**Kick-off memo: panel lifter for glazing crews**

A hire company that runs its own machines, and pays for their repairs, wants a battery-powered pick-and-carry mini crane. It takes a glass pane by vacuum, drives it across a building site and sets it in its frame. We plan 150 a year.

What it must do:

- Lift 500 kg. Lift at least 200 kg with the pane 600 mm further out.
- Move the pane about three axes at the head. With 200 kg, hold a pane upright with its centre 2.4 m up, hold one flat against a ceiling at 3.3 m, and set panes down on either side.
- Take panes from 1.1 x 1.7 m.
- Travel at 3.5 km/h empty, and carry a pane up a 2 degree slope. Stand laden on 5 degrees of side slope. Turn about a point within its own track.
- Without a pane, pass through openings 1.1 m wide and 2.3 m high. Length up to 3.1 m, mass up to 1,400 kg, for goods lifts.
- Run on 24 V, with 3.5 kW for the travel, steering and lifting motors together. Set 20 panes on a charge, each carried about 100 m. Charge from 110 to 240 V through an IEC 60309 16 A inlet.
- Meet EN 13155 for building sites: with one vacuum circuit lost, the rest holds twice the load.
- Haul 400 kg on 6 mm rope when the fleet's own hook attachment, which brings its sheave, replaces the glazing head.

The hirer's fitters must change batteries, tyres and cup seals on site with hand tools.

Build cost should stay under 30,000 euros. We are a small-batch builder of welded steel machines. Tooling money covers jigs and one simple mould, and there is none for foundry patterns.

## Design

**Where 500 kg wants to tip the machine**

The pane hangs ahead of the front wheels. With the shortest practical boom and head, the cup faces stand 1.04 m ahead of the front axle, so the load tips with 500 x 1.04 = 520 kgm. By my estimate the machine holds back about 385 kgm without ballast, so it would fall forward. Steel plates beside the steering, 250 kg at about 1.35 m behind the axle, add 340 kgm. The load then uses 72% of the 725. With 220 kg of plates it would use 76%, and the limiter stops at 75%.

A crane on four outriggers needs no ballast, but it can't travel with the pane. A fork mast travels well, but reaching 600 mm further needs a second carriage, and it must be tall for the ceiling. A counterweighted carrier with a luffing boom does both jobs.

A fixed boom with the extra 600 mm would put 500 kg at 1.64 m, or 820 kgm, and tip the machine. So the boom telescopes by 700 mm, and a load limiter allows 345 kg half out and 230 kg fully out. The column leans back, which puts the heel pin only 195 mm ahead of the steering axis and keeps the machine short.

**Turning within the track**

Two rear wheels on separate kingpins with a tie rod reach about 50 degrees. The turning centre then lies 1,440 / tan 50 = 1,210 mm from the middle. A single kingpin that carries both rear wheels turns 80 degrees, which brings the centre to 254 mm, inside the front tyres' centres at 335 mm.

The price is bending. With an estimated 6.8 kN of rear load on one wheel, 175 mm off the axis, the kingpin takes 1.19 kNm. Its 55 mm journal bears 73 MPa, and an estimated 165 in the fillet. Two taper roller bearings carry it.

The front wheels hang on a bought 1.2 kW transaxle with differential and brake. Laden on 2 degrees, 1,650 kg needs about 1.05 kN with 3% rolling drag, or 187 Nm at the wheels. The axle gives 170 Nm continuously and 600 at peak.

**Boom and lift cylinders**

Two cylinders of 60 mm bore stand beside the boom, on a lever of 0.29 to 0.42 m. At 165 bar they push 93 kN and give 27 kNm on the shortest lever. The pane, 2.29 m from the heel, asks 11 kNm, and boom and head add about 4.

The inner tube, 90 x 150 x 6, slides in one of 120 x 180 x 6 on acetal pads. At full stroke the pads stand 0.50 m apart. An estimated 27 kN at the tail makes 13.5 kNm in the inner tube, or 131 MPa on its 103 cm3. Rollers would press on narrow lines of a 6 mm wall. The top and bottom pads are hollowed along the middle, so they bear near the tube's corners.

**Three axes in the head**

Tilt comes first, then swing, then rotation in the pane's plane.

- **Tilt** spans 130 degrees. A cylinder acting straight on the head would need a 160 mm arm and 290 mm of stroke to keep 68 mm of lever at both ends. A rocker and curved links do it with a 133 mm arm and 250 mm. Bore 70 at 230 bar gives 88 kN, so 6.0 kNm at the ends; pane and head ask 5.7.
- **Swing** is worst with the cups facing down, when its axis lies level: 4.9 kN x 0.505 m = 2.5 kNm, plus some 0.4 for the head's own parts. A helical actuator gives 3.0 and brings its own bearings.
- **Rotation** uses a self-locking worm slewing drive of 500 Nm. The frame's cross arms move in steps of 100 mm. Set alike, they put the cups' middle 70 mm below the drive's axis, which asks 380 Nm with the cups' own weight; set unequally, it can lie 170 mm below, which suits panes under 240 kg. Hoses would limit the turns, so a two-passage rotary union carries the vacuum through the drive.

**Holding the glass when half the vacuum is gone**

Four 470 mm cups work on two circuits, paired diagonally. Each has its own pump, tank, valve and alarm board. With 460 mm effective diameter and friction of 0.6, all four hold 28 kN along the glass at -70 kPa. One circuit at the -60 kPa alarm holds 2 x 0.1662 m2 x 60 kPa x 0.6 = 12.0 kN against the 9.8 that twice the load asks, so friction may fall to 0.5, which a pull test must confirm. Cups of 350 mm would hold 6.5 kN, only 1.33 times the load. The cups' middles stand 255 mm to either side, which leaves only 60 mm a side in a 1.1 m opening; at 285 mm it would be 30. The larger cups make the head about 15 kg heavier, which the sums for the ballast and the three drives of the head include.

**Standing firm to the side**

A pane swung sideways needs a wider base. Two arms swing out from the rear of the sills and lock with spring plungers; each foot is screwed down by hand. Powered legs would need two more cylinders, valves and hoses, and the cost aim rules them out. With 5.7 kN on the foot, the 70 x 50 x 6 arm bears about 150 MPa where it leaves its pivot end. Sensors for position, lock and foot load tell the limiter whether it may allow the full swing.

**Plate, tube and bar at 150 a year**

The structure is laser-cut S355 plate, sawn tube and turned bosses, welded in jigs. Castings would save welds in the head and column, but there is no money for patterns. Welding pulls holes out of line, so pin and bearing seats are finished afterwards. Covers are folded from DC01 sheet. The one mould goes to the EPDM cup seal, whose lip can't be cut from sheet. Apart from the welded kingpin, the pivot pins are 42CrMo4; the boom's heel and the joints of the tilt linkage turn on them in standard PTFE-lined bushes.

**Power and lines**

Two 12 V, 120 Ah batteries store 2.9 kWh. A pane takes about a minute of pumping at 2.9 kW, some 48 Wh, and about 35 Wh of travel out and back, so 20 panes use nearly 60% of the charge. The 2 kW hydraulic pack runs only while the machine stands. Hoses loop behind the heel, run along a tray and follow the telescope in an energy chain. Lines that cross the swing axis hang in free loops.

**Building and repairing it**

Axles and wheels go on first, then stabilisers, electrics, ballast and covers. The boom is assembled complete and pinned to the column, followed by linkage, head and cup frame. Batteries come out sideways through the lift-off doors, past the equipment shelf. The mouth pads slide out forwards with their shims; the tail pads need the inner boom withdrawn. A window in the tail plate reaches the kingpin nut.

**Check against the brief**

- 500 kg, and 200 kg 600 mm further out: the limits are 500 and 230 kg at 700 mm. With the cup arms set alike, lift and rotation have torque to spare, but tilt passes by only 5% and swing by 3%, on estimated weights and without friction. Both must be worked out again with weighed parts, and need a larger cylinder or actuator if they fall short. Stability to be tested.
- Heights: met, with 2.69 m upright and 3.7 m overhead, boom out and both stabilisers set.
- Panes to either side: swing is 90 degrees each way; stability to be tested. Heavy panes need both stabilisers out.
- Smallest pane: met; the cups span 0.98 x 1.65 m.
- Speed: met, 4.0 km/h. Laden travel is held to 1 km/h.
- 2 degree slope: within peak torque but a tenth over the continuous rating, and a fifth over at 1,290 kg. The motor's short-time rating must cover the longest climb, as a slower axle ratio that still gives 3.5 km/h adds only about 15% of torque, too little at 1,290 kg; motor heat to be tested.
- 5 degree side slope: to be tested.
- Turning: met, 254 mm.
- Openings and length: met, 0.98 m wide, 2.03 m high and under 2.8 m long at any steering angle, with the cup frame upright.
- Mass: estimated at 1,145 kg, and perhaps 1,290 as built; to be weighed.
- 24 V and 3.5 kW: met, 1.2 + 2.0 + 0.25 = 3.45 kW.
- 20 panes a charge: nearly 60% of the charge, but without vacuum pumps, controls and the capacity lost at the pack's 120 A; to be tested.
- Charging inlet: met for one mains voltage; these inlets are keyed by voltage, so the other needs an adapter lead, which isn't in the parts list yet.
- EN 13155: twice the load with one circuit lost is met by calculation at 500 kg, 12.0 kN against 9.8; before release, the pull test must show friction of at least 0.5.
- Rope: a bought hydraulic winch on the boom's heel pulls 360 Nm / 81 mm = 4.4 kN. To be tested with the hook attachment.
- Site repairs: met for batteries and cup seals, and for tyres as complete wheels on their rims.
- Cost: not costed, so 30,000 euros isn't shown; bought parts and shop hours must be priced before release. Hand-set stabilisers, cut plate and standard drives serve it.

One more limit remains: below level, or with the cups facing down, the boom must be run out so that the head clears the hood.

design.py (build123d, millimetres) builds the pieces and their assembly, and ends with product, the parts list, where each made piece names the folder of its shop programs. Part 1 of 6:

FILE: design.py
"""Vacuum glass 500 kg: a battery mini crane with a three-axis glazing head.

The front axle is at x = 0 and the head points to -x. Sizes of the boom's pieces are measured from the heel pin,
along the boom. Of each pair of copies the first is on the left (-y) side.
"""
from functools import cache
from itertools import accumulate, cycle, product as crossed
from math import acos, asin, atan2, cos, degrees, dist, hypot, pi, radians, sin, tan

from build123d import *


# Stock plate
T2, T3, T5, T6, T8, T10, T13, T25, T38 = 1.9, 3.04, 4.76, 6.35, 7.94, 9.53, 12.7, 25.4, 38.1
BEND_R, SHIM = {T2: 2, T3: 4, T6: 10}, 0.76
EDGE_BREAK = 0.3  # each cut blank is brushed to this on both faces before it is bent, welded or coated; its edges are drawn square

# Screws: pitch, clearance hole
PITCH = {3: 0.5, 5: 0.8, 6: 1, 8: 1.25, 10: 1.5, 12: 1.75, 16: 2}
CLEAR = {3: 3.4, 5: 5.5, 6: 6.6, 8: 9, 10: 11, 12: 13.5, 16: 17.5}
PORT_D, PORT_PITCH = 13.16, 1.337  # ISO 228 G1/4
FINE = {8: 1, 16: 1.5, 52: 1.5}  # ISO 261 fine pitches of switches, plungers, locks and gauges

# Axes, as they stand
WHEEL_R, WHEELBASE = 178, 1440
STEER_ANGLE = 22
STEER_LOCK = 80
HEEL, BOOM_ANGLE = (1245, 1085), 9
BOOM_LOWEST, BOOM_HIGHEST = -15, 57
STROKE = 700
TILT_DOWN, TILT_UP = -85, 45
SWING_X, ROTATE_Z = -535, 1250

# Wheels: 8 inch rims, five M12 bolts on a 112 circle, 66.6 pilot
FRONT_HUB_Y, REAR_HUB_Y = 359, 199
RIM_R, RIM_IN, RIM_OUT, RIM_DISC, RIM_PILOT = 103, -85, 37, 4, 66.6
WHEEL_PCD, WHEEL_BOLTS = 112, 5

# Frame
FLOOR_TOP, FRONT_TUBE_X, REAR_TUBE_X, CROSS_W, CROSS_H, CROSS_Y = 163, 236, 1070, 40, 80, 385
CROSS_TOP = FLOOR_TOP + CROSS_H
BAY_FRONT, BAY_REAR = FRONT_TUBE_X + CROSS_W / 2, REAR_TUBE_X - CROSS_W / 2
SILL_Y, RAIL_W, RAIL_H = 333, 70, 25
RAIL_TOP = CROSS_TOP + RAIL_H
FRONT_X, TAIL_X = -217, 1545
FRAME_Y = 166
FRAME_OUT = FRAME_Y + T10
DECK_Z, UPPER_DECK_TOP, UPPER_DECK_X, SHELF_Z = 415, 600, 1212, 490
DECK_TOP = DECK_Z + T13
FRAME_OUTLINE = [(FRONT_X, CROSS_TOP), (BAY_FRONT, CROSS_TOP), (BAY_FRONT, FLOOR_TOP), (BAY_REAR, FLOOR_TOP), (BAY_REAR, CROSS_TOP),
                 (1090, CROSS_TOP), (1110, DECK_Z, 20), (TAIL_X, DECK_Z), (TAIL_X, UPPER_DECK_TOP), (1207, UPPER_DECK_TOP, 10), (1199, 685, 60),
                 (1159, 770, 40), (975, 775, 40), (942, 675, 60), (900, SHELF_Z, 30), (BAY_FRONT, SHELF_Z, 60), (FRONT_X, 360)]
FRAME_WINDOWS = [(410, 330, 210, 190), (690, 330, 230, 190), (970, 360, 110, 170)]
SEAT_Y, SEAT_BOLTS, PAD_BOTTOM, SKID_W, SKID_H = 210, (-60, 60), 152, 50, 40
LINER_SCREWS, LINER_R, LINER_FOOT = [(-150, 320), (0, 385), (150, 320)], 218, 252
EARTH_AT, HOOD_EARTH_AT = (232, 440), (154, 575)
BEARER_X, BEARER, BEARER_L, SHELF_SCREW_Y = (272, 820), 30, 40, 146
WELL_Z, WELL_HOLE_X, DECK_WAY = 655, 1140, (1400, 100)
WELL_HOLE, DECK_HOLE, SHELF_HOLE, FLOOR_HOLE, BAR_HOLE = 70, 36, 44, 18, 28  # cable ways
FLOOR_WAY, SILL_WAY = (880, 300), (860, 232)
REAR_TUBE_WALL, REAR_TUBE_R, SILL_EAR = 6, 8, (900, 138)  # they take the stabilisers' moment
SILL_KNEE_W, SILL_KNEE_L, SILL_KNEE_TOP, FOOT_SENSOR_Y, FOOT_SENSOR_SCREW = 24, 80, 235, 220, 20
TAIL_WINDOW, TAIL_WINDOW_Z, TAIL_LAP = (260, 110), 520, 15  # for the kingpin's nut and key
BUMPER_Z = (175, 258)

# Column
COLUMN_Y = 48
COLUMN_OUT = COLUMN_Y + T10
WELL_Y = (FRAME_Y + COLUMN_OUT) / 2
COLUMN_KNEE, COLUMN_BROW, COLUMN_SPUR = (860, 600), (1135, 1068), (1170, DECK_TOP)
COLUMN_OUTLINE = [(COLUMN_KNEE[0], FLOOR_TOP, 0), (BAY_REAR, FLOOR_TOP, 0), (BAY_REAR, DECK_TOP, 0), (*COLUMN_SPUR, 0), (*HEEL, 56), (*COLUMN_BROW, 12),
                  (*COLUMN_KNEE, 0)]
COLUMN_FRONT, COLUMN_BACK = ((880, 605), (1130, 1052)), ((1160, 450), (1274, 1020))
VACUUM_PORT_AT, HOSE_LUG_AT = 435, 315
HEEL_PIN_D, HEEL_BOSS_D, HEEL_BOSS_L, HEEL_BUSH = 40, 70, 119, (40, 44, 40)
CONSOLE_AT, CONSOLE_W, HOLDER_SCREW_X, HOLDER_SCREW_Z = (1210, -150, 833), 110, (1135, 1205), 790

# Covers
BODY_Y, SHOULDER_Z, CROWN_Y, CROWN_Z, COVER_FOOT = 400, 643, 160, 674, RAIL_TOP + 3
HOOD_X, HOOD_SLOPE, ARCH_Z, ARCH_R = (-222, 234), 23, 200, 210
DOOR_X, DOOR_L, HOOP_OFFSET, HOOP_W = 585, 694, 280, 40
LID_SCREW_Y, LID_X, LID_FOOT, DOOR_TOP = 120, (214, 895), 630, 628
HINGE_X, HINGE_Z, HINGE, DOOR_OPEN = 235, (355, 592), (12, 70, 7), 168
LOCK_Z, LOCK_D, LOCK_L, LOCK_REACH = 598, 16, 16, 38
LOUVRE, LOUVRE_COLUMNS, LOUVRE_ROWS, LOUVRE_PITCH, LOUVRE_LOW = (70, 14, 6), (-204, -92, 92, 204), 10, 25.5, 336
TAB_L, TAB_W, TAB_HOLE = 87, 30, 20
HOOD_SCREWS = [(FRONT_X + TAB_HOLE, 415), *[(DOOR_X - HOOP_OFFSET - HOOP_W / 2 - TAB_L + TAB_HOLE, z) for z in (395, 608)]]
INSET_AT, INSET_SIZE, INSET_CUT, INSET_SCREW, HANDLE_TURN = (138, 485), (104, 112), 66, 42, 45
PANEL_X, PANEL_FOOT, PANEL_LEAN = 936, (1054, CROSS_TOP + 1), 12
COWL_X, COWL_Y, COWL_TOP, COWL_FOOT, COWL_SCREW_X = (1360, TAIL_X), 135, 785, 32, (1385, 1520)
RECEIVER_AT, RECEIVER_SCREW, STOP_AT = (1440, -62), 50, (-80, 715)
BEACON_AT, BEACON, BEACON_SCREW = (1445, 88), (80, 24), 28
GAUGES, GAUGE_D, GAUGE_L = [(22, 730), (88, 730)], 52, 40

# Counterweights
STUDS, STUD_D, WEIGHTS, BALLASTS = [(1298, 500), (1427, 500)], 22, 5, 3
WEIGHT_OUTLINE = [(1172, DECK_Z, 10), (1525, DECK_Z, 8), (1525, 682, 12), (1351, 682, 10), (1329, 592, 12), (1206, 592, 10)]
BALLAST_OUTLINE = [(1172, DECK_Z, 10), (1525, DECK_Z, 8), (1525, 592, 8), (1206, 592, 10)]
HAND_SLOT = (1358, 550, 86, 32)
WEIGHT_Y = FRAME_OUT + BALLASTS * T38
WEIGHT_OUT = WEIGHT_Y + WEIGHTS * T25

# Stabilisers: the pivot leans out, so the foot drops as the arm swings out; at its stop a spring plunger locks the arm
# A foot carries 5.7 kN with 500 kg raised and swung out on 16 degrees of side slope, and 8.3 kN where the machine would tip
LEG_X, LEG_Z, LEG_L, LEG_W, LEG_H, LEG_R = 995, 186, 675, 50, 70, 8
LEG_LEAN, LEG_WALL, LEG_OUT = 11, 6, 105
LEG_STEP, LEG_END_HOLE = (90, 10), (650, 15)
FOOT_AT, FOOT_R, FOOT_RIM, FOOT_H, HAND_WHEEL, FOOT_RECESS, FOOT_NOTCH = 640, 30, 9, 24, (100, 9), (110, 73), 20
LEG_Y = (SILL_Y + RAIL_W - LEG_R - (LEG_W / 2 - LEG_R) * cos(radians(LEG_LEAN))
         - (LEG_H / 2 - LEG_R) * sin(radians(LEG_LEAN)) - 0.05)  # folded, the arm lies against its latch
LEG_PIN_D, PIVOT_R, PIVOT_L, PIVOT_SPIGOT, PIVOT_BEVEL = 30, 32, 65, 25, 5.5
CLIP, BUFFER_AT, BUFFER = (12, 23, 1.3), (450, LEG_Z), (25, 15)
FOOT_THREAD, FOOT_PITCH, FOOT_ENGAGED, FOOT_TRAVEL, FOOT_STOP = 20, 2.5, 22, 52, (8.4, 24, 2)
FOOT_NECK_D, FOOT_BORE, FOOT_NUT_Z, SPINDLE_L = 32, 25, LEG_STEP[1] - LEG_H / 2, FOOT_ENGAGED + FOOT_TRAVEL
CLEVIS_GAP, CLEVIS_X, CLEVIS_OUT, CLEVIS_EAR = LEG_H + 1, (-90, BAY_REAR - LEG_X), 46, 62
CLEVIS_H = CLEVIS_GAP + 2 * T13
PLUNGER_AT, PLUNGER_D, PLUNGER_STROKE, PLUNGER_LEAD, ARM_SWITCH_AT, ARM_SWITCH_L = 46, 10, 8, (20, 13), (38, 20), 10
LATCH_AT = (388, CROSS_TOP + RAIL_H / 2)

# Steering
CUP_PRESS, HUB_PRESS = 0.04, 0.016  # housings P7 and N7
HUB_CAP_PRESS = 0.07  # the cap is ordered 0.13 to 0.23 over size, like a metal-cased seal of ISO 6194, and drawn as its skirt sits once pressed in
KING_SEAT_Z, KING_HOUSING, KING_BEARING = 372, (115, 110), (55, 90, 23)
KING_TOP, KING_END_D, KING_THREAD, KING_NUT, KEY = 588, 30, 50, (70, 14), (8, 7, 70)
KEY_Z, KEY_SUNK = 548, 4
KING_FILLET, STUB_FILLET = 1.5, 1  # the largest that the bearings' chamfers clear
AXLE_BAR, AXLE_HALF, POST_TOP, POST_BEVEL = 70, 85, 340, 10
SPIGOT_D, SPIGOT_PLAY, POST_SPIGOT, STUB_SPIGOT, STUB_COLLAR_D = 40, 0.2, 15, 30, 50
HUB_BEARING, HUB_RACE_D, HUB_SHOULDER_D, HUB_IN, HUB_OUT, HUB_FLANGE = (30, 55, 13), 39, 37, 128, 213, 12
HUB_BEARING_Y, HUB_BALL_D, HUB_BALL_AT = (HUB_IN, 190), 7, (sum(HUB_BEARING[:2]) / 4, HUB_BEARING[2] / 2)
GEARMOTOR_SCREW, GEARMOTOR_FLANGE, MOTOR_BUSH, VALVE_BANK_X, VALVE_BANK_SCREW_Y = 52, 16, (24, 2), 1298, 140
GEARMOTOR_Z = UPPER_DECK_TOP + MOTOR_BUSH[1]

# Under the covers: place and size of each unit on the shelf
BATTERY, BATTERY_AT, BATTERY_POLE, STRAP_W, STRAP_FOOT = (436, 108, 288), (DOOR_X, 250), (193, 38), 40, 36
STRAP_SCREW = BATTERY[0] / 2 + 27
PACK_X, PACK_SCREWS, FILLER_AT = DOOR_X, list(crossed((-45, 115), (-120, 120))), (200, 42)
TANK_AT, TANK_SCREW, TANK_H = (970, 250), 48, 395
SHELF_X, SHELF_Y, UNIT_BASE, UNIT_EAR = (20, 835), 188, 4, 10  # the shelf lies between the batteries, which lift out past it
UNITS = {"Motor controller": ((200, 140, 70), [(410, -110)]), "Steering controller": ((120, 100, 50), [(620, -132)]),
         "Machine controller": ((150, 110, 45), [(630, -24)]), "Line contactor": ((70, 56, 85), [(205, -150)]),
         "Main fuse": ((80, 32, 34), [(765, -110)]), "Fuse block": ((80, 38, 34), [(200, -70)]), "Vacuum fuses": ((70, 26, 34), [(760, -171)]),
         "Charger": ((190, 170, 80), [(150, 90)]),
         "Vacuum pump": ((170, 80, 110), [(410, 58), (410, 144)]), "Vacuum valve": ((70, 46, 70), [(685, 70), (685, 146)])}
BOARDS, BOARD, BOARD_HOLES, STANDOFF_H = [(565, 68), (565, 146)], (90, 66, 1.6), list(crossed((-40, 40), (-28, 28))), 8
BOARD_TERMINALS = {"supply": (-1, -14.5), "pump": (-1, -2.5), "beacon": (-1, 12), "switch": (1, 10), "controller": (1, -10)}
PACK_WAY, AXLE_WAY = (400, -11), (295, -11)

# Boom
BOOM_Z, OUTER, INNER, BOOM_WALL, BOOM_R = 155, (120, 180), (90, 150), 6, 12
OUTER_X, INNER_X = (-1035, 337), (-1160, 300)
BOOM_Y, BOOM_TOP = OUTER[0] / 2, BOOM_Z + OUTER[1] / 2
BOOM_OUT = BOOM_Y + T10
CHEEK_OUTLINE = [(-305, 72, 10), (0, 0, 70), (337, 108, 14), (322, 220, 10), (30, 220, 10), (-50, 140, -30), (-305, 100, 10)]
COLLAR_OUTLINE = [(-1037, 230, 5), (-1084, 52, 30), (-1003, -2, 40), (-868, 10, 40), (-835, 55, 30), (-835, 115, 20), (-940, 230, 10)]
PAD_PEGS, PAD_COVER = (-42, 42), (126, 52)
PAD, PAD_LEAD, PAD_WEAR, GREASE_D = (110, 50, 8), 1.5, 2, 4.5  # each takes the shim that leaves 0.25 of play
FLAT_PAD_W, FLAT_COVER_W, MOUTH_CHANNEL, TAIL_CHANNEL, FLAT_GREASE_Y = 96, 80, 44, 64, 28  # top and bottom pads bear at the tubes' corners
SIDE_PAD_X, FLAT_PAD_X, TAIL_PAD_X = -978, -968, 235
RAM_BRACKET_OUTLINE = [(-366, 205, 5), (-146, 205, 5), (-180, 322, 20), (-338, 305, 15)]
ANCHOR_OUTLINE = [(-366, 205, 5), (-146, 205, 5), (-180, 322, 20), (-298, 335, 20), (-300, 500, 34), (-378, 500, 34), (-372, 360, 50)]
ANCHOR_AT, ANCHOR_HOLES, ANCHOR_RIM_HOLES = (-330, 412), [(-338, 452), (-342, 480)], [(-320, 474), (-361, 450), (-363, 424), (-313, 382)]
CHEEK_HOLES = [(316, 214), (326, 156)]
WINCH_AT, WINCH_Y, WINCH_BED_X, WINCH_SCREWS = (150, 358), 130, (5, 295), list(crossed((30, 270), (-90, 90)))
WINCH_FOOT, WINCH_TIES = BOOM_TOP + T10, [(262, 345), (30, 345)]
TRAY_X, TRAY_Y, TRAY_Z, TRAY_BRACKET_X = (-811, -46), (-168, -88), (84, 172), (-715, -400)
BULKHEAD_X, BULKHEAD_Z = (-795, -750), (52, 135)
CHAIN_Y, CHAIN_W, CHAIN_H, CHAIN_PITCH, CHAIN_CHEEK, CHAIN_PIN, CHAIN_MOVING_X = -128, 60, 52, 56.5, 3, 13, -800
CHAIN_LOWER, CHAIN_BEND, CHAIN_UPPER = 8, 6, 11  # links, with the boom drawn in
CHAIN_LOW = TRAY_Z[0] + T3 + CHAIN_H / 2 + 0.5
CHAIN_TOP, CHAIN_FIXED_X = CHAIN_LOW + CHAIN_PITCH / sin(pi / 2 / CHAIN_BEND), CHAIN_MOVING_X + (CHAIN_UPPER - CHAIN_LOWER) * CHAIN_PITCH
CARRIER_X, CARRIER, STAY_AT = (-1085, CHAIN_MOVING_X - 35), (CHAIN_W, 50, 5, 8), (-1066, 333)
CARRIER_Z = CHAIN_TOP + (CHAIN_H - CARRIER[1]) / 2
INCLINOMETER_AT, REEL_AT, SENSOR_SCREW = (120, 170), (-620, 155), 40

# Pins and cylinders: barrel diameter, bore, rod, barrel length, eye radius, pin
PIN_D, PIN_HEAD = 30, (40, 5)
PIN_PLAY, HEAD_PIN_PLAY, PIN_BOSS_D, PIN_BUSH, EYE_W, BUSH_PRESS = 0.08, 0.3, 50, (PIN_D, 34, 25), 50, 0.08
# A pin's end play between head and cap takes up the scatter of the plates; the link's pins are short, to pass between the nose plates
PIN_END = {"Wide pin": 1.5, "Nose pin": 1.5, "Head pin": 1.5, "Link pin": 0.5}
LIFT_FOOT, LIFT_HEAD, LIFT_RAM = (1015, 730), (-892, 50), (72, 60, 35, 612, 33, 35)
LIFT_BOSS_D, LIFT_BOSS_L = 60, 22.5
LIFT_Y, LIFT_LUG_Y = (FRAME_Y + BOOM_OUT) / 2, FRAME_Y - LIFT_BOSS_L
BRIDGE_CORNER, BRIDGE = (-946, 104), 90
FLAG_REACH, FLAG_SPIGOT, FLAG_TURN = 45, 25, {"heel": 20, "foot": 20, "head": 135}
TELE_FOOT, TELE_HEAD, TELE_RAM = (-215, 292), (-1090, 292), (50, 40, 28, 810, 26, PIN_D)
TILT_FOOT, TILT_EYE, TILT_RAM, ROD_END, ROD_NUT_L = (-441, -36), (-1140, -204), (80, 70, 40, 430, 28, PIN_D), (50, 66), 12

# Nose and tilt linkage, from the heel pin
TILT, ROCKER_PIN, KNEE, LINK_PIN, LINK_TIE = (-1290, -92), (-1136, 27), (-1144, -113), (-1339, -216), (-1200, -236)
NOSE_Y, LINK_Y, COUPLER_Y = INNER[0] / 2, 26, BOOM_Y
NOSE_OUT, LINK_OUT = NOSE_Y + T13, LINK_Y + T13
# The tails carry the tilt cylinder's foot. They deepen to 133 behind the mouth collar: 130 MPa with the rated load, 220 at the relief pressure
NOSE_OUTLINE = [(*TILT_FOOT, 40), (-770, 104, -100), (-900, -2, 60), (-1025, 78, -20), (-1063, 388, 18), (-1140, 430, 26), (-1215, 310, -50), (*TILT, 46),
                (-1150, -175, -110), (-790, -12, 80), (-600, -275, -200)]
NOSE_FACE, TAIL_TIE_X, ROPE_EYE, ROPE_KEEPER = ((-1268, 10), (-1168, 265)), (-900, -540), (-1139, 431), (-1078, 391)
LINK_OUTLINE = [(*LINK_PIN, 36), (-1215, -218, 52), (*TILT_EYE, 32), (*KNEE, 34), (-1252, -126, -72)]
GUIDE_AT, GUIDE_TURN, GUIDE_ROD, GUIDE_R, GUIDE_LEG = (-1136, 268), 25, 14, 30, 75
JOINER_RUN, JOINER_D, JOINER_L = ((-1124, -106, 270), (-1182, -92, 165)), 23, 80
CLAMP_AT, CLAMP_DROP, CLAMP_BORE = (-1018, -18), 34, 36
WIDE_BOSS_L, ROCKER_BOSS_L, KNEE_BOSS_L = 119, 89, 51

# Head
HEAD_PINS, HEAD_TUBE = [(-175, 1267), (-178, 1045)], (44.45, T10)
PLUG_AT, PLUG_D, PLUG_SCREW = (-155, 1170), 36, 24
HEAD_Y = 100
HEAD_OUT = HEAD_Y + T10
HEAD_OUTLINE = [(-607, 1467, 5), (-607, 1420, 5), (-430, 1385, 25), (-430, 1000, 15), (-607, 905, 5), (-607, 862, 5), (-339, 862, 20), (-296, 902, 20), (-296, 1018, 10),
                (-225, 1018, 10), (-225, 1296, 10), (-296, 1296, 10), (-296, 1406, 20), (-343, 1467, 20)]
HOOK_OUTLINE = [(-420, 1303, 10), (-420, 1120, 10), (-385, 1117, 10), (-385, 1011, 25), (-142, 1009, 34), (-142, 1085, 25), (-194, 1102, 18), (-194, 1222, 18),
                (-140, 1232, 25), (-140, 1328, 36), (-286, 1303, 60)]
HOOK_BOLTS, HEAD_PORT, TIE_AT, TIE_D = [(-255, 1259), (-255, 1080), (-362, 1268), (-354, 1059)], (-262, 1155), (-377, 1372), 45
HOOK_HOLES, COUPLER_HOLE = [(-326, 1215), (-326, 1145), (-308, 1052)], (-118, 1316)
HOOK_WASHER_AT, HOOK_WASHER_D = HOOK_BOLTS[2], 64
HEAD_BACK_X, HEAD_BACK_Z, DUCT_X, DUCT_Y = -303, (905, 1400), -246, 55
JAW_X, JAW_T, JAW_Z, JAW_BOLT_X = (-605, -385), 25, (887, 1434), (-562, -492, -422)
JAW_TOP, JAW_BOTTOM = JAW_Z[1] + JAW_T / 2, JAW_Z[0] - JAW_T / 2
JAW_Y, JAW_LEAD = HEAD_Y - 0.1, 2
OIL_TUBE_D, OIL_TUBE_SEAT, OIL_TUBE_PITCH = 12, 12, 28
SWING_PCD, SWING_BOLTS, SWING_D, SWING_Z, VALVE_SCREWS = 90, 6, 130, (982, 1390), [(-527, -72), (-457, 72), (-527, 72), (-457, -72)]
VALVE_COVER_X, VALVE_COVER_Y, VALVE_COVER_Z, VALVE_COVER_SCREW, HOSE_PORT_Z = (-590, -388), 99.5, (1468, 1655), (55, 1480), 1580
VALVE_COVER_MID = sum(VALVE_COVER_X) / 2
VALVE_COVER_SCREWS = [(VALVE_COVER_MID + e * VALVE_COVER_SCREW[0], VALVE_COVER_SCREW[1]) for e in (-1, 1)]
BLOCK_X, BLOCK_H, BLOCK_BOLT_Z, STRAP_BOLTS = (-685, -635), 160, (-66, -32, 32, 66), [(-580, -34), (-580, 34)]
BLOCK_MID = sum(BLOCK_X) / 2
BLOCK_DOWELS, STRAP_DOWELS, STRAP_HOLE = [(-676, -68), (BLOCK_MID, 0), (-676, 68)], [(-580, -66), (-580, 66)], (-676, 32)
BLOCK_DOWEL, STRAP_DOWEL, DOWEL_OUT, DOWEL_SLOT_L = (8, 20), (12, 24), 8, 13
SLEW_BOLTS, SLEW_FACE, SLEW_PCD, SLEW_SCREWS, SLEW_BORE, WORM_AT = list(crossed((-28, 28), (-49, 49))), -750, 105, 8, 40, (-718, -88)  # bolt patterns and bore
SLEW_D, SLEW_RACE, SLEW_SPIGOT = 170, 130, (60, 7)
UNION_D, ROTOR_D, UNION_X, UNION_SCREW, UNION_PORT = 38, 36, -680, 28, (-620, 9, 22)
ROTOR_FLATS, ROTOR_PORT_Y, DRIVER_D, DRIVER_EARS, DRIVER_PLAY = 30, 7, 50, (74, 16), 0.4
VACUUM_TUBE_D, PUSH_IN = 8, 16

# Cup frame
BAR_X, BAR_Z, BAR, BAR_WALL, SLEEVE, SLEEVE_WALL = -828, (430, 2030), 50, 4, 60, 4.5
BACK_X = BAR_X + BAR / 2
FLANGE_X = BACK_X + T6 + T13
ROTOR_FACE_X, HUB_FRONT_X = FLANGE_X - SLEW_SPIGOT[1] - T3, BAR_X - BAR / 2 - T6
HUB_PLATE, FRAME_BOLTS, SOCKET_L = (150, 350, 40), list(crossed((-50, 50), (-110, 110))), 135
ARM_Z, ARM_END, ARM_SLEEVE_L, INDEX_PITCH = (1722, 638), 300, 80, 100
CUP_Y, HOLDER_L, GUIDE, GUIDE_L = 255, 60, 40, 64
STEM_RISE = (SLEEVE + GUIDE) / 2
CUP_D, CUP_BACK_X, SEAL_H, CUP_PCD, CUP_SCREWS = 470, -1008, 20, 390, 9
SEAL_BEAD, RING_W, O_RING, O_RING_SEAT, STEM_TAPPED = 2, 26, (15, 2.5), (20, 2), (12, 20)
SEAL_LAND, SEAL_FLOOR, SEAL_RIBS, RIB_W, SEAL_CHANNELS, LIP_R = 14, 10, range(20, 201, 20), 10, 6, 220
CUP_DIMPLE, CUP_DIMPLE_R = (36, 3), 75
STEM_D, STEM_COLLAR, STEM_FLOAT, SPRING = 25, (38, 15), 20, (38, 4)
SPRING_L = BAR_X - GUIDE_L / 2 - CUP_BACK_X - STEM_COLLAR[1]
CUP_VALVE_R, MANIFOLD_Y, MANIFOLD_OUTLET = 80, 56, (42, 12)
MANIFOLD, MANIFOLD_INLET, MANIFOLD_SCREWS = (28, 56, 32), (22, 24), [(26, -15), (26, 15)]

X, Y, Z = Vector(1, 0, 0), Vector(0, 1, 0), Vector(0, 0, 1)
SIDES, CUT = (-1, 1), Mode.SUBTRACT
SIDE, END = Plane.XZ, Plane.YZ
BOOM = Pos(HEEL[0], 0, HEEL[1]) * Rot(0, BOOM_ANGLE, 0)
STEER = Pos(WHEELBASE, 0, 0) * Rot(0, 0, STEER_ANGLE)


# ---------------------------------------------------------------- sketches and features

def closed(corners):
    """A face from corners, each given as the start, middle and end of its arc."""
    edges = []
    for (a, m, b), (following, _, _) in zip(corners, corners[1:] + corners[:1]):
        if (a - b).length > 1e-6:
            edges.append(Edge.make_three_point_arc(a, m, b))
        if (b - following).length > 1e-6:
            edges.append(Edge.make_line(b, following))
    face = Face(Wire(edges))
    return face if face.normal_at().Z > 0 else -face


def outline(points):
    """A polygon through (x, y), rounded where a point is (x, y, radius)."""
    corners = []
    for before, here, after in zip(points[-1:] + points[:-1], points, points[1:] + points[:1]):
        p, r = Vector(*here[:2]), sum(here[2:])
        u, v = (Vector(*before[:2]) - p).normalized(), (Vector(*after[:2]) - p).normalized()
        half = radians(u.get_angle(v)) / 2
        corners.append((p + u * (r / tan(half)), p + (u + v).normalized() * (r / sin(half) - r), p + v * (r / tan(half))) if r else (p, p, p))
    return closed(corners)


def belt(circles):
    """The outline that runs anticlockwise round circles (x, y, radius); a negative radius is a hollow."""
    ways = [atan2(b[1] - a[1], b[0] - a[0]) + asin((a[2] - b[2]) / dist(a[:2], b[:2])) for a, b in zip(circles, circles[1:] + circles[:1])]
    corners = []
    for (x, y, r), come, go in zip(circles, ways[-1:] + ways[:-1], ways):
        turn = (go - come) % (2 * pi) if r >= 0 else -((come - go) % (2 * pi))
        corners.append(tuple(Vector(x + r * sin(a), y - r * cos(a)) for a in (come, come + turn / 2, go)))
    return closed(corners)


def panel(u, v, r=0):
    """A rectangle over the spans u and v, with corners of radius r."""
    return outline([(u[0], v[0], r), (u[1], v[0], r), (u[1], v[1], r), (u[0], v[1], r)])


def span(size, middle=0):
    return middle - size / 2, middle + size / 2


def window(x, y, w, h, r=0):
    return panel(span(w, x), span(h, y), r)


def circles(d, points=((0, 0),)):
    return [Face(Wire.make_circle(d / 2)).moved(Pos(*p)) for p in points]


def ring_of(d, count, start=0):
    return [polar((0, 0), d / 2, start + k * 360 / count) for k in range(count)]


def polar(origin, reach, angle):
    return origin[0] + reach * cos(radians(angle)), origin[1] + reach * sin(radians(angle))


def bent(path, t):
    """The section of a sheet whose one face follows path; the metal lies to the right of it."""
    ways = [(Vector(*b) - Vector(*a)).normalized() for a, b in zip(path, path[1:])]
    face, back = [], []
    for p, come, go in zip(path, ways[:1] + ways, ways + ways[-1:]):
        q = Vector(*p) + (come + go).cross(Z) * (t / (1 + come.dot(go)))
        turn, r = come.cross(go).Z, BEND_R[t]
        radii = (0, 0) if abs(turn) < 1e-9 else (r, r + t) if turn > 0 else (r + t, r)
        face.append((*p, radii[0]))
        back.append((q.X, q.Y, radii[1]))
    return outline(face + back[::-1])


def box_section(w, h, wall, r):
    return window(0, 0, w, h, r) - window(0, 0, w - 2 * wall, h - 2 * wall, r - wall)


def seat(point, way):
    """A place whose z axis points along way: where a screw's head bears, or a hole begins."""
    return Plane(origin=point, z_dir=way).location


def seats_x(points, x, way):
    return [seat((x, y, z), X * way) for y, z in points]


def seats_y(points, y, way):
    return [seat((x, y, z), Y * way) for x, z in points]


def seats_z(points, z, way=1):
    return [seat((x, y, z), Z * way) for x, y in points]


def block(x, y, z, r=0, mode=Mode.ADD):
    """A pad over three spans, with upright edges of radius r."""
    extrude(Plane.XY.offset(z[0]) * panel(x, y, r), z[1] - z[0], mode=mode)


def boss(d, length, *seats, mode=Mode.ADD):
    """A round pad that stands on each seat."""
    extrude([circles(d)[0].moved(s) for s in seats], length, mode=mode)


def drill(d, depth, seats):
    boss(d, -depth, *seats, mode=CUT)


def tap(d, depth, seats):
    """Blind threads, drilled three pitches deeper."""
    core, deep = (d - PITCH[d]) / 2, depth + 3 * PITCH[d]
    section = outline([(0, 0), (d / 2, 0), (d / 2, -depth), (core, -depth), (core, -deep), (0, -deep - 0.6 * core)])
    add([Solid.revolve(SIDE * section, 360, Axis.Z).moved(s) for s in seats], mode=CUT)


def ream(d, depth, seats):
    """Blind dowel holes, a little deeper than their dowels."""
    section = outline([(0, 0), (d / 2, 0), (d / 2, -depth - 0.5), (0, -depth - 0.5 - 0.3 * d)])
    add([Solid.revolve(SIDE * section, 360, Axis.Z).moved(s) for s in seats], mode=CUT)


def countersink(d, depth, seats, sunk=0):
    """Holes for ISO 10642 heads, which lie sunk below the face."""
    head, shank = 1.12 * d + sunk, CLEAR[d] / 2
    section = outline([(0, 0), (head, 0), (shank, shank - head), (shank, -depth), (0, -depth)])
    add([Solid.revolve(SIDE * section, 360, Axis.Z).moved(s) for s in seats], mode=CUT)


def pierce(plane, d, points, t):
    extrude([plane * c for c in circles(d, points)], t, mode=CUT)


def sleeve_section(bore, d, length, c=1):
    """Half the section of a ring with all four edges chamfered."""
    a, b = bore / 2, d / 2
    return SIDE * outline([(a + c, 0), (b - c, 0), (b, c), (b, length - c), (b - c, length), (a + c, length), (a, length - c), (a, c)])


def on_boom(point):
    """Where a point of the boom stands in the machine's x and z."""
    p = (BOOM * Pos(point[0], 0, point[1])).position
    return p.X, p.Z


def body_section(foot, inset=0):
    """The body's outer line from sill to sill, or a line inset from it."""
    slope = atan2(CROWN_Z - SHOULDER_Z, BODY_Y - CROWN_Y)
    shoulder = SHOULDER_Z - inset / cos(slope) + inset * tan(slope)
    left = [(inset - BODY_Y, foot), (inset - BODY_Y, shoulder), (inset * tan(slope / 2) - CROWN_Y, CROWN_Z - inset)]
    return left + [(-y, z) for y, z in left[::-1]]


def roof_z(y):
    return CROWN_Z - (abs(y) - CROWN_Y) * (CROWN_Z - SHOULDER_Z) / (BODY_Y - CROWN_Y)


# ---------------------------------------------------------------- chassis weldment

STRAP_SCREWS = [(BATTERY_AT[0] + e * STRAP_SCREW, s * BATTERY_AT[1]) for s in SIDES for e in SIDES]
PACK_FEET = [(PACK_X + x, y) for x, y in PACK_SCREWS]
TANK_FEET = [(TANK_AT[0] + e * TANK_SCREW, s * TANK_AT[1] + e * TANK_SCREW) for s in SIDES for e in SIDES]
GEARMOTOR_FEET = [(WHEELBASE + a * GEARMOTOR_SCREW, b * GEARMOTOR_SCREW) for a, b in crossed(SIDES, SIDES)]
VALVE_BANK_FEET = [(VALVE_BANK_X, s * VALVE_BANK_SCREW_Y) for s in SIDES]
COWL_FEET = [(x, s * (COWL_Y + COWL_FOOT - 12)) for x in COWL_SCREW_X for s in SIDES]
DECK_WAYS = [(DECK_WAY[0], s * DECK_WAY[1]) for s in SIDES]
FLOOR_WAYS = [(FLOOR_WAY[0], s * FLOOR_WAY[1]) for s in SIDES]
FOOT_SENSOR_X = BAY_REAR - SILL_KNEE_W / 2
FOOT_SENSOR_SCREWS = [(0, e * FOOT_SENSOR_SCREW) for e in SIDES]
HOLDER_SCREWS = [(x, HOLDER_SCREW_Z) for x in HOLDER_SCREW_X]
TAIL_SCREWS = list(crossed(span(TAIL_WINDOW[0] + TAIL_LAP + 4), span(TAIL_WINDOW[1] - TAIL_LAP, TAIL_WINDOW_Z)))


def make_floor():
    with BuildPart() as part:
        extrude(panel((BAY_FRONT - CROSS_W, BAY_REAR + CROSS_W), span(2 * SILL_Y), 5), T8)
        extrude([window(LEG_X - FOOT_AT, s * SILL_Y, FOOT_RECESS[0], 2 * FOOT_NOTCH, 5) for s in SIDES], T8, mode=CUT)
        extrude([panel((SILL_EAR[0], BAY_REAR), span(2 * T6, s * SILL_Y)) for s in SIDES], T8, mode=CUT)
        pierce(Plane.XY, 8, STRAP_SCREWS + PACK_FEET, T8)
        pierce(Plane.XY, CLEAR[8], TANK_FEET, T8)
        pierce(Plane.XY, FLOOR_HOLE, FLOOR_WAYS, T8)
    return part.part


def make_cross_tube():
    with BuildPart() as part:
        extrude(SIDE * box_section(CROSS_W, CROSS_H, 3, 6), CROSS_Y, both=True)
    return part.part


def make_rear_cross_tube():
    with BuildPart() as part:
        extrude(SIDE * box_section(CROSS_W, CROSS_H, REAR_TUBE_WALL, REAR_TUBE_R), CROSS_Y, both=True)
    return part.part


def make_sill_knee():
    """Leads the thrust of a clevis's upper lug from the sill along the rear cross tube to the frame side."""
    sill, edge = SILL_Y - T6, BAY_REAR - SILL_KNEE_W
    corner = [(BAY_REAR, sill), (BAY_REAR - SILL_KNEE_L, sill), (edge, sill - SILL_KNEE_L + SILL_KNEE_W, 50)]
    with BuildPart() as part:
        extrude(outline([(edge, FRAME_OUT), (BAY_REAR, FRAME_OUT), *corner]), T13 / 2, both=True)
        drill(6, T13, seats_z([(FOOT_SENSOR_X, FOOT_SENSOR_Y + y) for _, y in FOOT_SENSOR_SCREWS], T13 / 2))
    return part.part


def make_frame_side():
    with BuildPart() as part:
        extrude(SIDE * outline(FRAME_OUTLINE), T10)
        extrude([SIDE * window(*w, 40) for w in FRAME_WINDOWS], T10, mode=CUT)
        pierce(SIDE, LIFT_RAM[5], [LIFT_FOOT], T10)
        pierce(SIDE, 8, [polar(LIFT_FOOT, FLAG_REACH, FLAG_TURN["foot"])], T10)
        pierce(SIDE, STUD_D + 0.3, STUDS, T10)
        pierce(SIDE, 6, LINER_SCREWS + [EARTH_AT], T10)
    return part.part


def make_sill_side():
    with BuildPart() as part:
        extrude(SIDE * panel((BAY_FRONT, BAY_REAR), (FLOOR_TOP, RAIL_TOP)), T6)
        extrude(SIDE * panel((SILL_EAR[0], BAY_REAR), (SILL_EAR[1], RAIL_TOP - 10), 5), T6)  # down to the lower lug
        extrude(SIDE * window(LEG_X - FOOT_AT, FLOOR_TOP, FOOT_RECESS[0], 2 * FOOT_RECESS[1], 10), T6, mode=CUT)
        pierce(SIDE, 6, [BUFFER_AT], T6)
        pierce(SIDE, CLEAR[6], [LATCH_AT], T6)
        pierce(SIDE, FLOOR_HOLE, [SILL_WAY], T6)
    return part.part


def make_sill_rail():
    with BuildPart() as part:
        extrude(END.offset(BAY_FRONT - CROSS_W) * box_section(RAIL_W, RAIL_H, 3, 4), BAY_REAR - BAY_FRONT + CROSS_W)
        drill(CLEAR[6], RAIL_W, seats_y([(LATCH_AT[0], 0)], -RAIL_W / 2, -1))
    return part.part


def make_front_plate():
    shoulder = SHOULDER_Z - (HOOD_X[1] - FRONT_X + T5) * tan(radians(HOOD_SLOPE)) - 3
    half = [(BODY_Y - T2 - 0.5, 165, 8), (BODY_Y - T2 - 0.5, shoulder, 5), (CROWN_Y, shoulder + CROWN_Z - SHOULDER_Z, 0)]
    with BuildPart() as part:
        extrude(END * outline(half + [(-y, z, r) for y, z, r in half[::-1]]), T5)
    return part.part


def make_bumper():
    with BuildPart() as part:
        extrude(SIDE * box_section(20, 80, 2, 4), CROSS_Y, both=True)
    return part.part


def make_axle_seat():
    with BuildPart() as part:
        extrude(panel(span(180), (-75, 30), 10), T13)
        pierce(Plane.XY, CLEAR[12], [(x, 0) for x in SEAT_BOLTS], T13)
    return part.part


def make_column_side():
    with BuildPart() as part:
        extrude(SIDE * belt(COLUMN_OUTLINE), T10)
        pierce(SIDE, HEEL_BOSS_D + 0.3, [HEEL], T10)
        extrude(SIDE * window(955, 370, 90, 230, 40), T10, mode=CUT)  # hose way
        pierce(SIDE, 8, HOLDER_SCREWS, T10)
    return part.part


def make_column_front():
    with BuildPart() as part:
        extrude(panel((0, dist(*COLUMN_FRONT)), span(2 * COLUMN_Y)), T8)
        extrude(window(VACUUM_PORT_AT, 0, 120, 64, 12), T8, mode=CUT)
    return part.part


def make_hose_lug():
    with BuildPart() as part:
        extrude(SIDE * belt([(-24, 0, 0), (24, 0, 0), (0, 32, 16)]), T6 / 2, both=True)
        pierce(SIDE.offset(-T6 / 2), 14, [(0, 32)], T6)
    return part.part


def make_column_back():
    with BuildPart() as part:
        extrude(panel((0, dist(*COLUMN_BACK)), span(2 * COLUMN_Y)), T8)
    return part.part


def make_heel_boss():
    with BuildPart() as part:
        revolve(sleeve_section(HEEL_BUSH[1], HEEL_BOSS_D, HEEL_BOSS_L), Axis.Z)
    return part.part


def lift_pin_boss(length):
    """Welded on solid, and then drilled in line with the plate across from it."""
    with BuildPart() as part:
        boss(LIFT_BOSS_D, length, Location())
        pierce(Plane.XY, LIFT_RAM[5], [(0, 0)], length)
    return part.part


def make_column_boss():
    return lift_pin_boss(BOOM_OUT + LIFT_BOSS_L - COLUMN_OUT)


def make_lift_boss():
    return lift_pin_boss(LIFT_BOSS_L)


def make_well_plate():
    with BuildPart() as part:
        extrude(panel((LID_X[1] + 2, 1195), span(FRAME_Y - COLUMN_OUT)), T6)
        pierce(Plane.XY, WELL_HOLE, [(WELL_HOLE_X, 0)], T6)
    return part.part


def make_rear_wall():
    with BuildPart() as part:
        extrude(END * panel(span(2 * FRAME_Y), (CROSS_TOP, DECK_Z)), T6)
    return part.part


def make_steering_deck():
    with BuildPart() as part:
        extrude(panel((BAY_REAR, TAIL_X), span(2 * FRAME_Y)), T13)
        pierce(Plane.XY, KING_HOUSING[0] + 0.3, [(WHEELBASE, 0)], T13)
    return part.part


def make_kingpin_housing():
    (d, length), (_, seat_d, seat_l) = KING_HOUSING, KING_BEARING
    a, b, waist = (seat_d - CUP_PRESS) / 2, d / 2, seat_d / 2 - 4
    half = [(waist, seat_l), (a, seat_l), (a, 1), (a + 1, 0), (b - 1, 0), (b, 1)]
    with BuildPart() as part:
        revolve(SIDE * outline(half + [(r, length - z) for r, z in half[::-1]]), Axis.Z)
    return part.part


def make_tail_plate():
    with BuildPart() as part:
        extrude(END * panel(span(2 * FRAME_Y), (DECK_TOP, UPPER_DECK_TOP - T8)), T6)
        extrude(END * window(0, TAIL_WINDOW_Z, *TAIL_WINDOW, 15), T6, mode=CUT)
        pierce(END, 6, TAIL_SCREWS, T6)
    return part.part


def make_tail_cover():
    with BuildPart() as part:
        extrude(END * window(0, TAIL_WINDOW_Z, TAIL_WINDOW[0] + 3 * TAIL_LAP, TAIL_WINDOW[1] + 2 * TAIL_LAP, 8), T2)
        pierce(END, CLEAR[6], TAIL_SCREWS, T2)
    return part.part


def make_upper_deck():
    with BuildPart() as part:
        extrude(panel((UPPER_DECK_X, TAIL_X), span(2 * FRAME_Y)), T8)
        pierce(Plane.XY, 96, [(WHEELBASE, 0)], T8)
        pierce(Plane.XY, DECK_HOLE, DECK_WAYS, T8)
        pierce(Plane.XY, 8, GEARMOTOR_FEET + VALVE_BANK_FEET, T8)
        pierce(Plane.XY, 6, COWL_FEET, T8)
    return part.part


def make_weight_stud():
    plain, r = WEIGHT_OUT - FRAME_Y - 4, STUD_D / 2
    with BuildPart() as part:
        revolve(SIDE * outline([(0, 0), (r - 1, 0), (r, 1), (r, plain - 2), (r - 2, plain), (8, plain), (8, plain + 28.5), (6.5, plain + 30), (0, plain + 30)]), Axis.Z)
    return part.part


def make_shelf_bearer():
    with BuildPart() as part:
        block(span(BEARER), span(BEARER_L), span(BEARER))
        tap(6, 12, seats_z([(0, 0)], BEARER / 2))
    return part.part


def make_cover_hoop():
    with BuildPart() as part:
        extrude(END * bent(body_section(RAIL_TOP, T2), T6), HOOP_W / 2, both=True)
        drill(6, T6, seats_z([(0, s * LID_SCREW_Y) for s in SIDES], CROWN_Z - T2))
    return part.part


def make_hood_tab():
    with BuildPart() as part:
        extrude(SIDE * panel((-TAB_HOLE, TAB_L - TAB_HOLE), span(TAB_W)), T6)
        pierce(SIDE, 6, [(0, 0)], T6)
    return part.part


def make_rear_panel_left():
    rear = lambda z: PANEL_FOOT[0] + (z - PANEL_FOOT[1]) * tan(radians(PANEL_LEAN))
    bend = SHOULDER_Z - 10
    with BuildPart() as part:
        extrude(END.offset(PANEL_X) * bent([(-BODY_Y, RAIL_TOP), (-BODY_Y, SHOULDER_Z), (-FRAME_OUT - 0.4, roof_z(FRAME_OUT + 0.4))], T3), rear(bend) - PANEL_X)
        extrude(SIDE * outline([(rear(RAIL_TOP), RAIL_TOP), (rear(bend), RAIL_TOP), (rear(bend), bend)]), BODY_Y, mode=CUT)
    return part.part


def make_rear_panel_right():
    with BuildPart() as part:
        add(make_rear_panel_left().mirror(Plane.XZ))
    return part.part


def make_rear_closure():
    slant = lambda y: (roof_z(y) - T3 - 1.2 - PANEL_FOOT[1]) / cos(radians(PANEL_LEAN))
    edge = BODY_Y - T3
    with BuildPart() as part:
        extrude(END * outline([(-FRAME_OUT, 0), (-FRAME_OUT, slant(FRAME_OUT)), (-edge, slant(edge), 5), (-edge, 0)]), T3 / 2, both=True)
    return part.part


def beside_arm(along, across=0):
    """A point of the clevis, measured along the arm as it stands swung out, and across it to the rear."""
    return polar(polar((0, 0), along, 180 - LEG_OUT), across, 90 - LEG_OUT)


def clevis_root(z):
    """Where the sill's face lies, across the clevis, at the height z."""
    return (SILL_Y - LEG_Y - z * sin(radians(LEG_LEAN))) / cos(radians(LEG_LEAN))


PLUNGER_HOLE, ARM_SWITCH_HOLE = beside_arm(PLUNGER_AT), beside_arm(*ARM_SWITCH_AT)
ARM_STOP_Y = beside_arm((CLEVIS_X[1] - T13 - beside_arm(0, PIVOT_R)[0]) / cos(radians(180 - LEG_OUT)), PIVOT_R)[1]


def make_clevis_top():
    """With 5.7 kN on the foot each lug takes 43 kN, and bears 114 MPa on its pin."""
    ear = [(CLEVIS_X[1], ARM_STOP_Y + 4, 5), (PLUNGER_HOLE[0] + 18, CLEVIS_EAR, 20), (PLUNGER_HOLE[0] - 20, CLEVIS_EAR, 20)]
    with BuildPart() as part:
        extrude(outline([(x, clevis_root(CLEVIS_GAP / 2)) for x in CLEVIS_X] + ear), T13 / 2, both=True)
        for d, at in ((LEG_PIN_D, (0, 0)), (16, PLUNGER_HOLE)):
            drill(d, T13, seats_z([at], T13 / 2))
    return part.part


def make_clevis_bottom():
    nose = [(CLEVIS_X[1], CLEVIS_OUT, 5), (-30, CLEVIS_OUT, 30)]
    with BuildPart() as part:
        extrude(outline([(x, clevis_root(-CLEVIS_H / 2)) for x in CLEVIS_X] + nose), T13 / 2, both=True)
        for d, at in ((LEG_PIN_D, (0, 0)), (8, ARM_SWITCH_HOLE)):
            drill(d, T13, seats_z([at], T13 / 2))
    return part.part


def make_clevis_stop():
    """A web that ties both lugs to the rear cross tube; the arm swings out against its edge."""
    low, high = span(CLEVIS_GAP)
    with BuildPart() as part:
        extrude(END * outline([(clevis_root(low), low), (ARM_STOP_Y, low), (ARM_STOP_Y, high), (clevis_root(high), high)]), T13 / 2, both=True)
    return part.part


# ---------------------------------------------------------------- stabilisers and counterweights

def make_stabiliser_arm():
    """With 5.7 kN on the foot it bears 150 MPa at the pivot boss. Its end is stepped for the hand wheel."""
    (step, depth), (hole_x, hole_z) = LEG_STEP, LEG_END_HOLE
    with BuildPart() as part:
        extrude(END.offset(-LEG_L) * box_section(LEG_W, LEG_H, LEG_WALL, LEG_R), LEG_L - PIVOT_L)
        block((-LEG_L, step - LEG_L), span(LEG_W), (-LEG_H / 2, depth - LEG_H / 2), mode=CUT)
        drill(FOOT_NECK_D, LEG_WALL, seats_z([(-FOOT_AT, 0)], LEG_H / 2))
        drill(CLEAR[8], LEG_W, seats_y([(-hole_x, hole_z)], LEG_W / 2, 1))
    return part.part


def make_pivot_boss():
    """The arm's solid end. The tube seats over its spigot, with butt welds in the two bevels and fillets on the shoulders at its sides."""
    spigot = window(0, 0, LEG_W - 2 * LEG_WALL - SPIGOT_PLAY, LEG_H - 2 * LEG_WALL - SPIGOT_PLAY, LEG_R - LEG_WALL + 1)
    with BuildPart() as part:
        extrude(belt([(0, 0, PIVOT_R), (-PIVOT_L, PIVOT_R, 0), (-PIVOT_L, -PIVOT_R, 0)]), LEG_H / 2, both=True)
        chamfer(part.faces().sort_by(Axis.X)[0].edges().filter_by(Axis.Y), PIVOT_BEVEL)
        extrude(END.offset(-PIVOT_L) * spigot, -PIVOT_SPIGOT)
        drill(LEG_PIN_D, LEG_H, seats_z([(0, 0)], LEG_H / 2))
        ream(PLUNGER_D + 0.5, PLUNGER_STROKE, seats_z([(-PLUNGER_AT, 0)], LEG_H / 2))
    return part.part

def make_foot_nut():
    """Its shoulder bears under the arm's top wall. The spindle's stop washer runs in the wide bore, and ends the travel on its floor."""
    body, neck = (LEG_W - 2 * LEG_WALL - SPIGOT_PLAY) / 2, (FOOT_NECK_D - SPIGOT_PLAY) / 2
    shoulder, top = LEG_H / 2 - LEG_WALL - FOOT_NUT_Z, SPINDLE_L + FOOT_STOP[2]
    with BuildPart() as part:
        revolve(SIDE * outline([(0, 0), (body - 1, 0), (body, 1), (body, shoulder - 2), (body - 2, shoulder), (neck, shoulder), (neck, top - 1), (neck - 1, top),
                                (0, top)]), Axis.Z)
        drill(FOOT_BORE, top - FOOT_ENGAGED, seats_z([(0, 0)], top))
        drill(FOOT_THREAD, FOOT_ENGAGED, seats_z([(0, 0)], 0, -1))
    return part.part


def make_stabiliser_pin():
    r, (groove, _, clip), shoulder, low = LEG_PIN_D / 2 - 0.1, CLIP, CLEVIS_H - 0.2, CLEVIS_H + 3.2
    high, (head, thick) = low + clip + 0.05, PIN_HEAD
    with BuildPart() as part:
        revolve(SIDE * outline([(0, -thick), (head / 2 - 1, -thick), (head / 2, 1 - thick), (head / 2, 0), (r, 0), (r, shoulder - 0.8), (r - 0.8, shoulder), (8, shoulder),
                                (8, low), (groove / 2, low), (groove / 2, high), (8, high), (8, high + 2), (7.5, high + 2.5), (0, high + 2.5)]), Axis.Z)
    return part.part


def make_pin_clip():
    groove, d, thick = CLIP
    with BuildPart() as part:
        boss(d, thick, Location())
        pierce(Plane.XY, groove, [(0, 0)], thick)
        block((0, d), span(0.85 * groove), (0, thick), mode=CUT)
    return part.part


def make_stabiliser_foot():
    """Along z from the nut's underside: spindle, hand wheel and plate. The plate swivels on a ball and is drawn square."""
    (d, thick), r = HAND_WHEEL, FOOT_THREAD / 2
    with BuildPart() as part:
        revolve(SIDE * outline([(0, -SPINDLE_L), (r, -SPINDLE_L), (r, 0), (16, 0), (16, 2), (d / 2, 2, 3), (d / 2, 2 + thick, 3), (16, 2 + thick), (16, 3 + thick),
                                (FOOT_R, FOOT_H - FOOT_RIM), (FOOT_R, FOOT_H, 2), (0, FOOT_H)]), Axis.Z)
        pierce(Plane.XY, 20, ring_of(d + 10, 10), 4 + thick)  # finger grips
        drill(8, 20, seats_z([(0, 0)], -SPINDLE_L, -1))
    return part.part


def make_foot_sensor():
    """Reads the strain of the sill knee, which rises with the load on that side's foot."""
    with BuildPart() as part:
        block(span(18), span(2 * FOOT_SENSOR_SCREW + 16), (0, UNIT_BASE), 4)
        block(span(18), span(24), (0, 14), 3)
        drill(CLEAR[6], UNIT_BASE, seats_z(FOOT_SENSOR_SCREWS, UNIT_BASE))
    return part.part


def make_index_plunger():
    """Along z from the lug's upper face. Its sensor sees the pin only when that is right out."""
    with BuildPart() as part:
        boss(16, -12, Location())
        extrude(hexagon(19), 8)
        boss(15, 18, Location())
        boss(8, PLUNGER_LEAD[0], seat((0, 0, PLUNGER_LEAD[1]), -X))
        drill(PLUNGER_D + 0.05, 30, seats_z([(0, 0)], 18))
    return part.part


def make_index_pin():
    r, tip = PLUNGER_D / 2, -T13 - PLUNGER_STROKE + 0.5
    with BuildPart() as part:
        revolve(SIDE * outline([(0, tip), (r - 1, tip), (r, tip + 1), (r, 18), (9, 18), (9, 23), (15, 26), (15, 32, 3), (0, 32)]), Axis.Z)
    return part.part


def make_stabiliser_switch():
    """Its face lies flush in the lug, under the arm's rear edge when that is at its stop."""
    with BuildPart() as part:
        boss(8, T13 + ARM_SWITCH_L, Pos(0, 0, -T13))
        extrude(hexagon(13), 4)
    return part.part


def make_arm_buffer():
    with BuildPart() as part:
        boss(*BUFFER, Location())
        boss(6, -6, Location())
    return part.part


def make_stabiliser_latch():
    with BuildPart() as part:
        extrude(SIDE * outline([(-13, -58, 4), (16, -58, 4), (20, 26, 6), (8, 28, 6), (-13, 2, 12)]), T5)
        pierce(SIDE, 6.3, [(0, 0)], T5)
    return part.part


def make_counterweight():
    with BuildPart() as part:
        extrude(SIDE * outline(WEIGHT_OUTLINE), T25)
        extrude(SIDE * window(*HAND_SLOT, 8), T25, mode=CUT)
        pierce(SIDE, STUD_D + 1, STUDS, T25)
    return part.part


def make_ballast_slab():
    with BuildPart() as part:
        extrude(SIDE * outline(BALLAST_OUTLINE), T38)
        pierce(SIDE, STUD_D + 1, STUDS, T38)
    return part.part


# ---------------------------------------------------------------- covers

LOUVRES = [(x, LOUVRE_LOW + k * LOUVRE_PITCH) for x in LOUVRE_COLUMNS for k in range(LOUVRE_ROWS)]
LID_SCREWS = [(DOOR_X + e * HOOP_OFFSET, s * LID_SCREW_Y) for e in SIDES for s in SIDES]
INSET_HOLES = list(crossed(span(2 * INSET_SCREW), span(2 * INSET_SCREW)))
INSET_SCREWS = [(INSET_AT[0] + x, INSET_AT[1] + z) for x, z in INSET_HOLES]
RECEIVER_SCREWS = [(RECEIVER_AT[0] + e * RECEIVER_SCREW, RECEIVER_AT[1]) for e in SIDES]
BEACON_SCREWS = [(BEACON_AT[0] + e * BEACON_SCREW, BEACON_AT[1]) for e in SIDES]
HINGE_TIP = (10, 1.5)
HINGE_TURN = degrees(asin((HINGE[0] / 2 - HINGE_TIP[1]) / HINGE_TIP[0]))


def louvre_hood():
    """The shape that the louvre tool raises; it opens downward."""
    l, w, h = LOUVRE
    slope = Solid.extrude(END.offset(-l / 2) * outline([(-w / 2, 0), (w / 2, 0), (-w / 2, h)]), X * l)
    ends = Solid.extrude(SIDE.offset(-w) * outline([(-l / 2, 0), (l / 2, 0), (l / 2 - h, h), (h - l / 2, h)]), Y * -2 * w)
    return (slope & ends).solid()


def make_side_door():
    hood, skin, lining = louvre_hood(), SIDE.offset(BODY_Y), SIDE.offset(BODY_Y - T2)
    with BuildPart() as part:
        extrude(lining * panel(span(DOOR_L), (COVER_FOOT, DOOR_TOP)), T2)
        add([hood.moved(skin.location * Pos(*p)) for p in LOUVRES])
        add([hood.moved(lining.location * Pos(*p)) for p in LOUVRES], mode=CUT)
        pierce(lining, LOCK_D + 0.3, [(0, LOCK_Z)], T2)
    return part.part


def hinge_half(length):
    """A weld-on hinge's knuckle; one flank of its drop lies on the sheet."""
    extrude(belt([(0, 0, HINGE[0] / 2), (HINGE_TIP[0], 0, HINGE_TIP[1])]), length)


def make_hinge_pin():
    with BuildPart() as part:
        hinge_half(-HINGE[1] / 2)
        boss(HINGE[2], 22, Location())
    return part.part


def make_hinge_socket():
    with BuildPart() as part:
        hinge_half(HINGE[1] / 2)
        pierce(Plane.XY, HINGE[2] + 0.1, [(0, 0)], 24)
    return part.part


def make_door_lock():
    with BuildPart() as part:
        revolve(SIDE * outline([(4.05, -LOCK_L), (LOCK_D / 2, -LOCK_L), (LOCK_D / 2, 0), (12, 0), (10, 3), (4.05, 3)]), Axis.Z)
    return part.part


def make_lock_ring():
    with BuildPart() as part:
        extrude(hexagon(19), 5)
        pierce(Plane.XY, LOCK_D, [(0, 0)], 5)
    return part.part


def make_lock_cam():
    """Its cranked tongue turns up behind the lid's lip."""
    with BuildPart() as part:
        boss(8, LOCK_L + 2.5, Pos(0, 0, -LOCK_L))
        extrude(Plane.XY.offset(2.5) * window(0, 0, 1.5, 8), -2, mode=CUT)
        block((-7, LOCK_REACH), span(14), (-LOCK_L - 3, -LOCK_L), 3)
        block((LOCK_REACH - 7, LOCK_REACH), span(14), (-LOCK_L, -T2), 3)
    return part.part
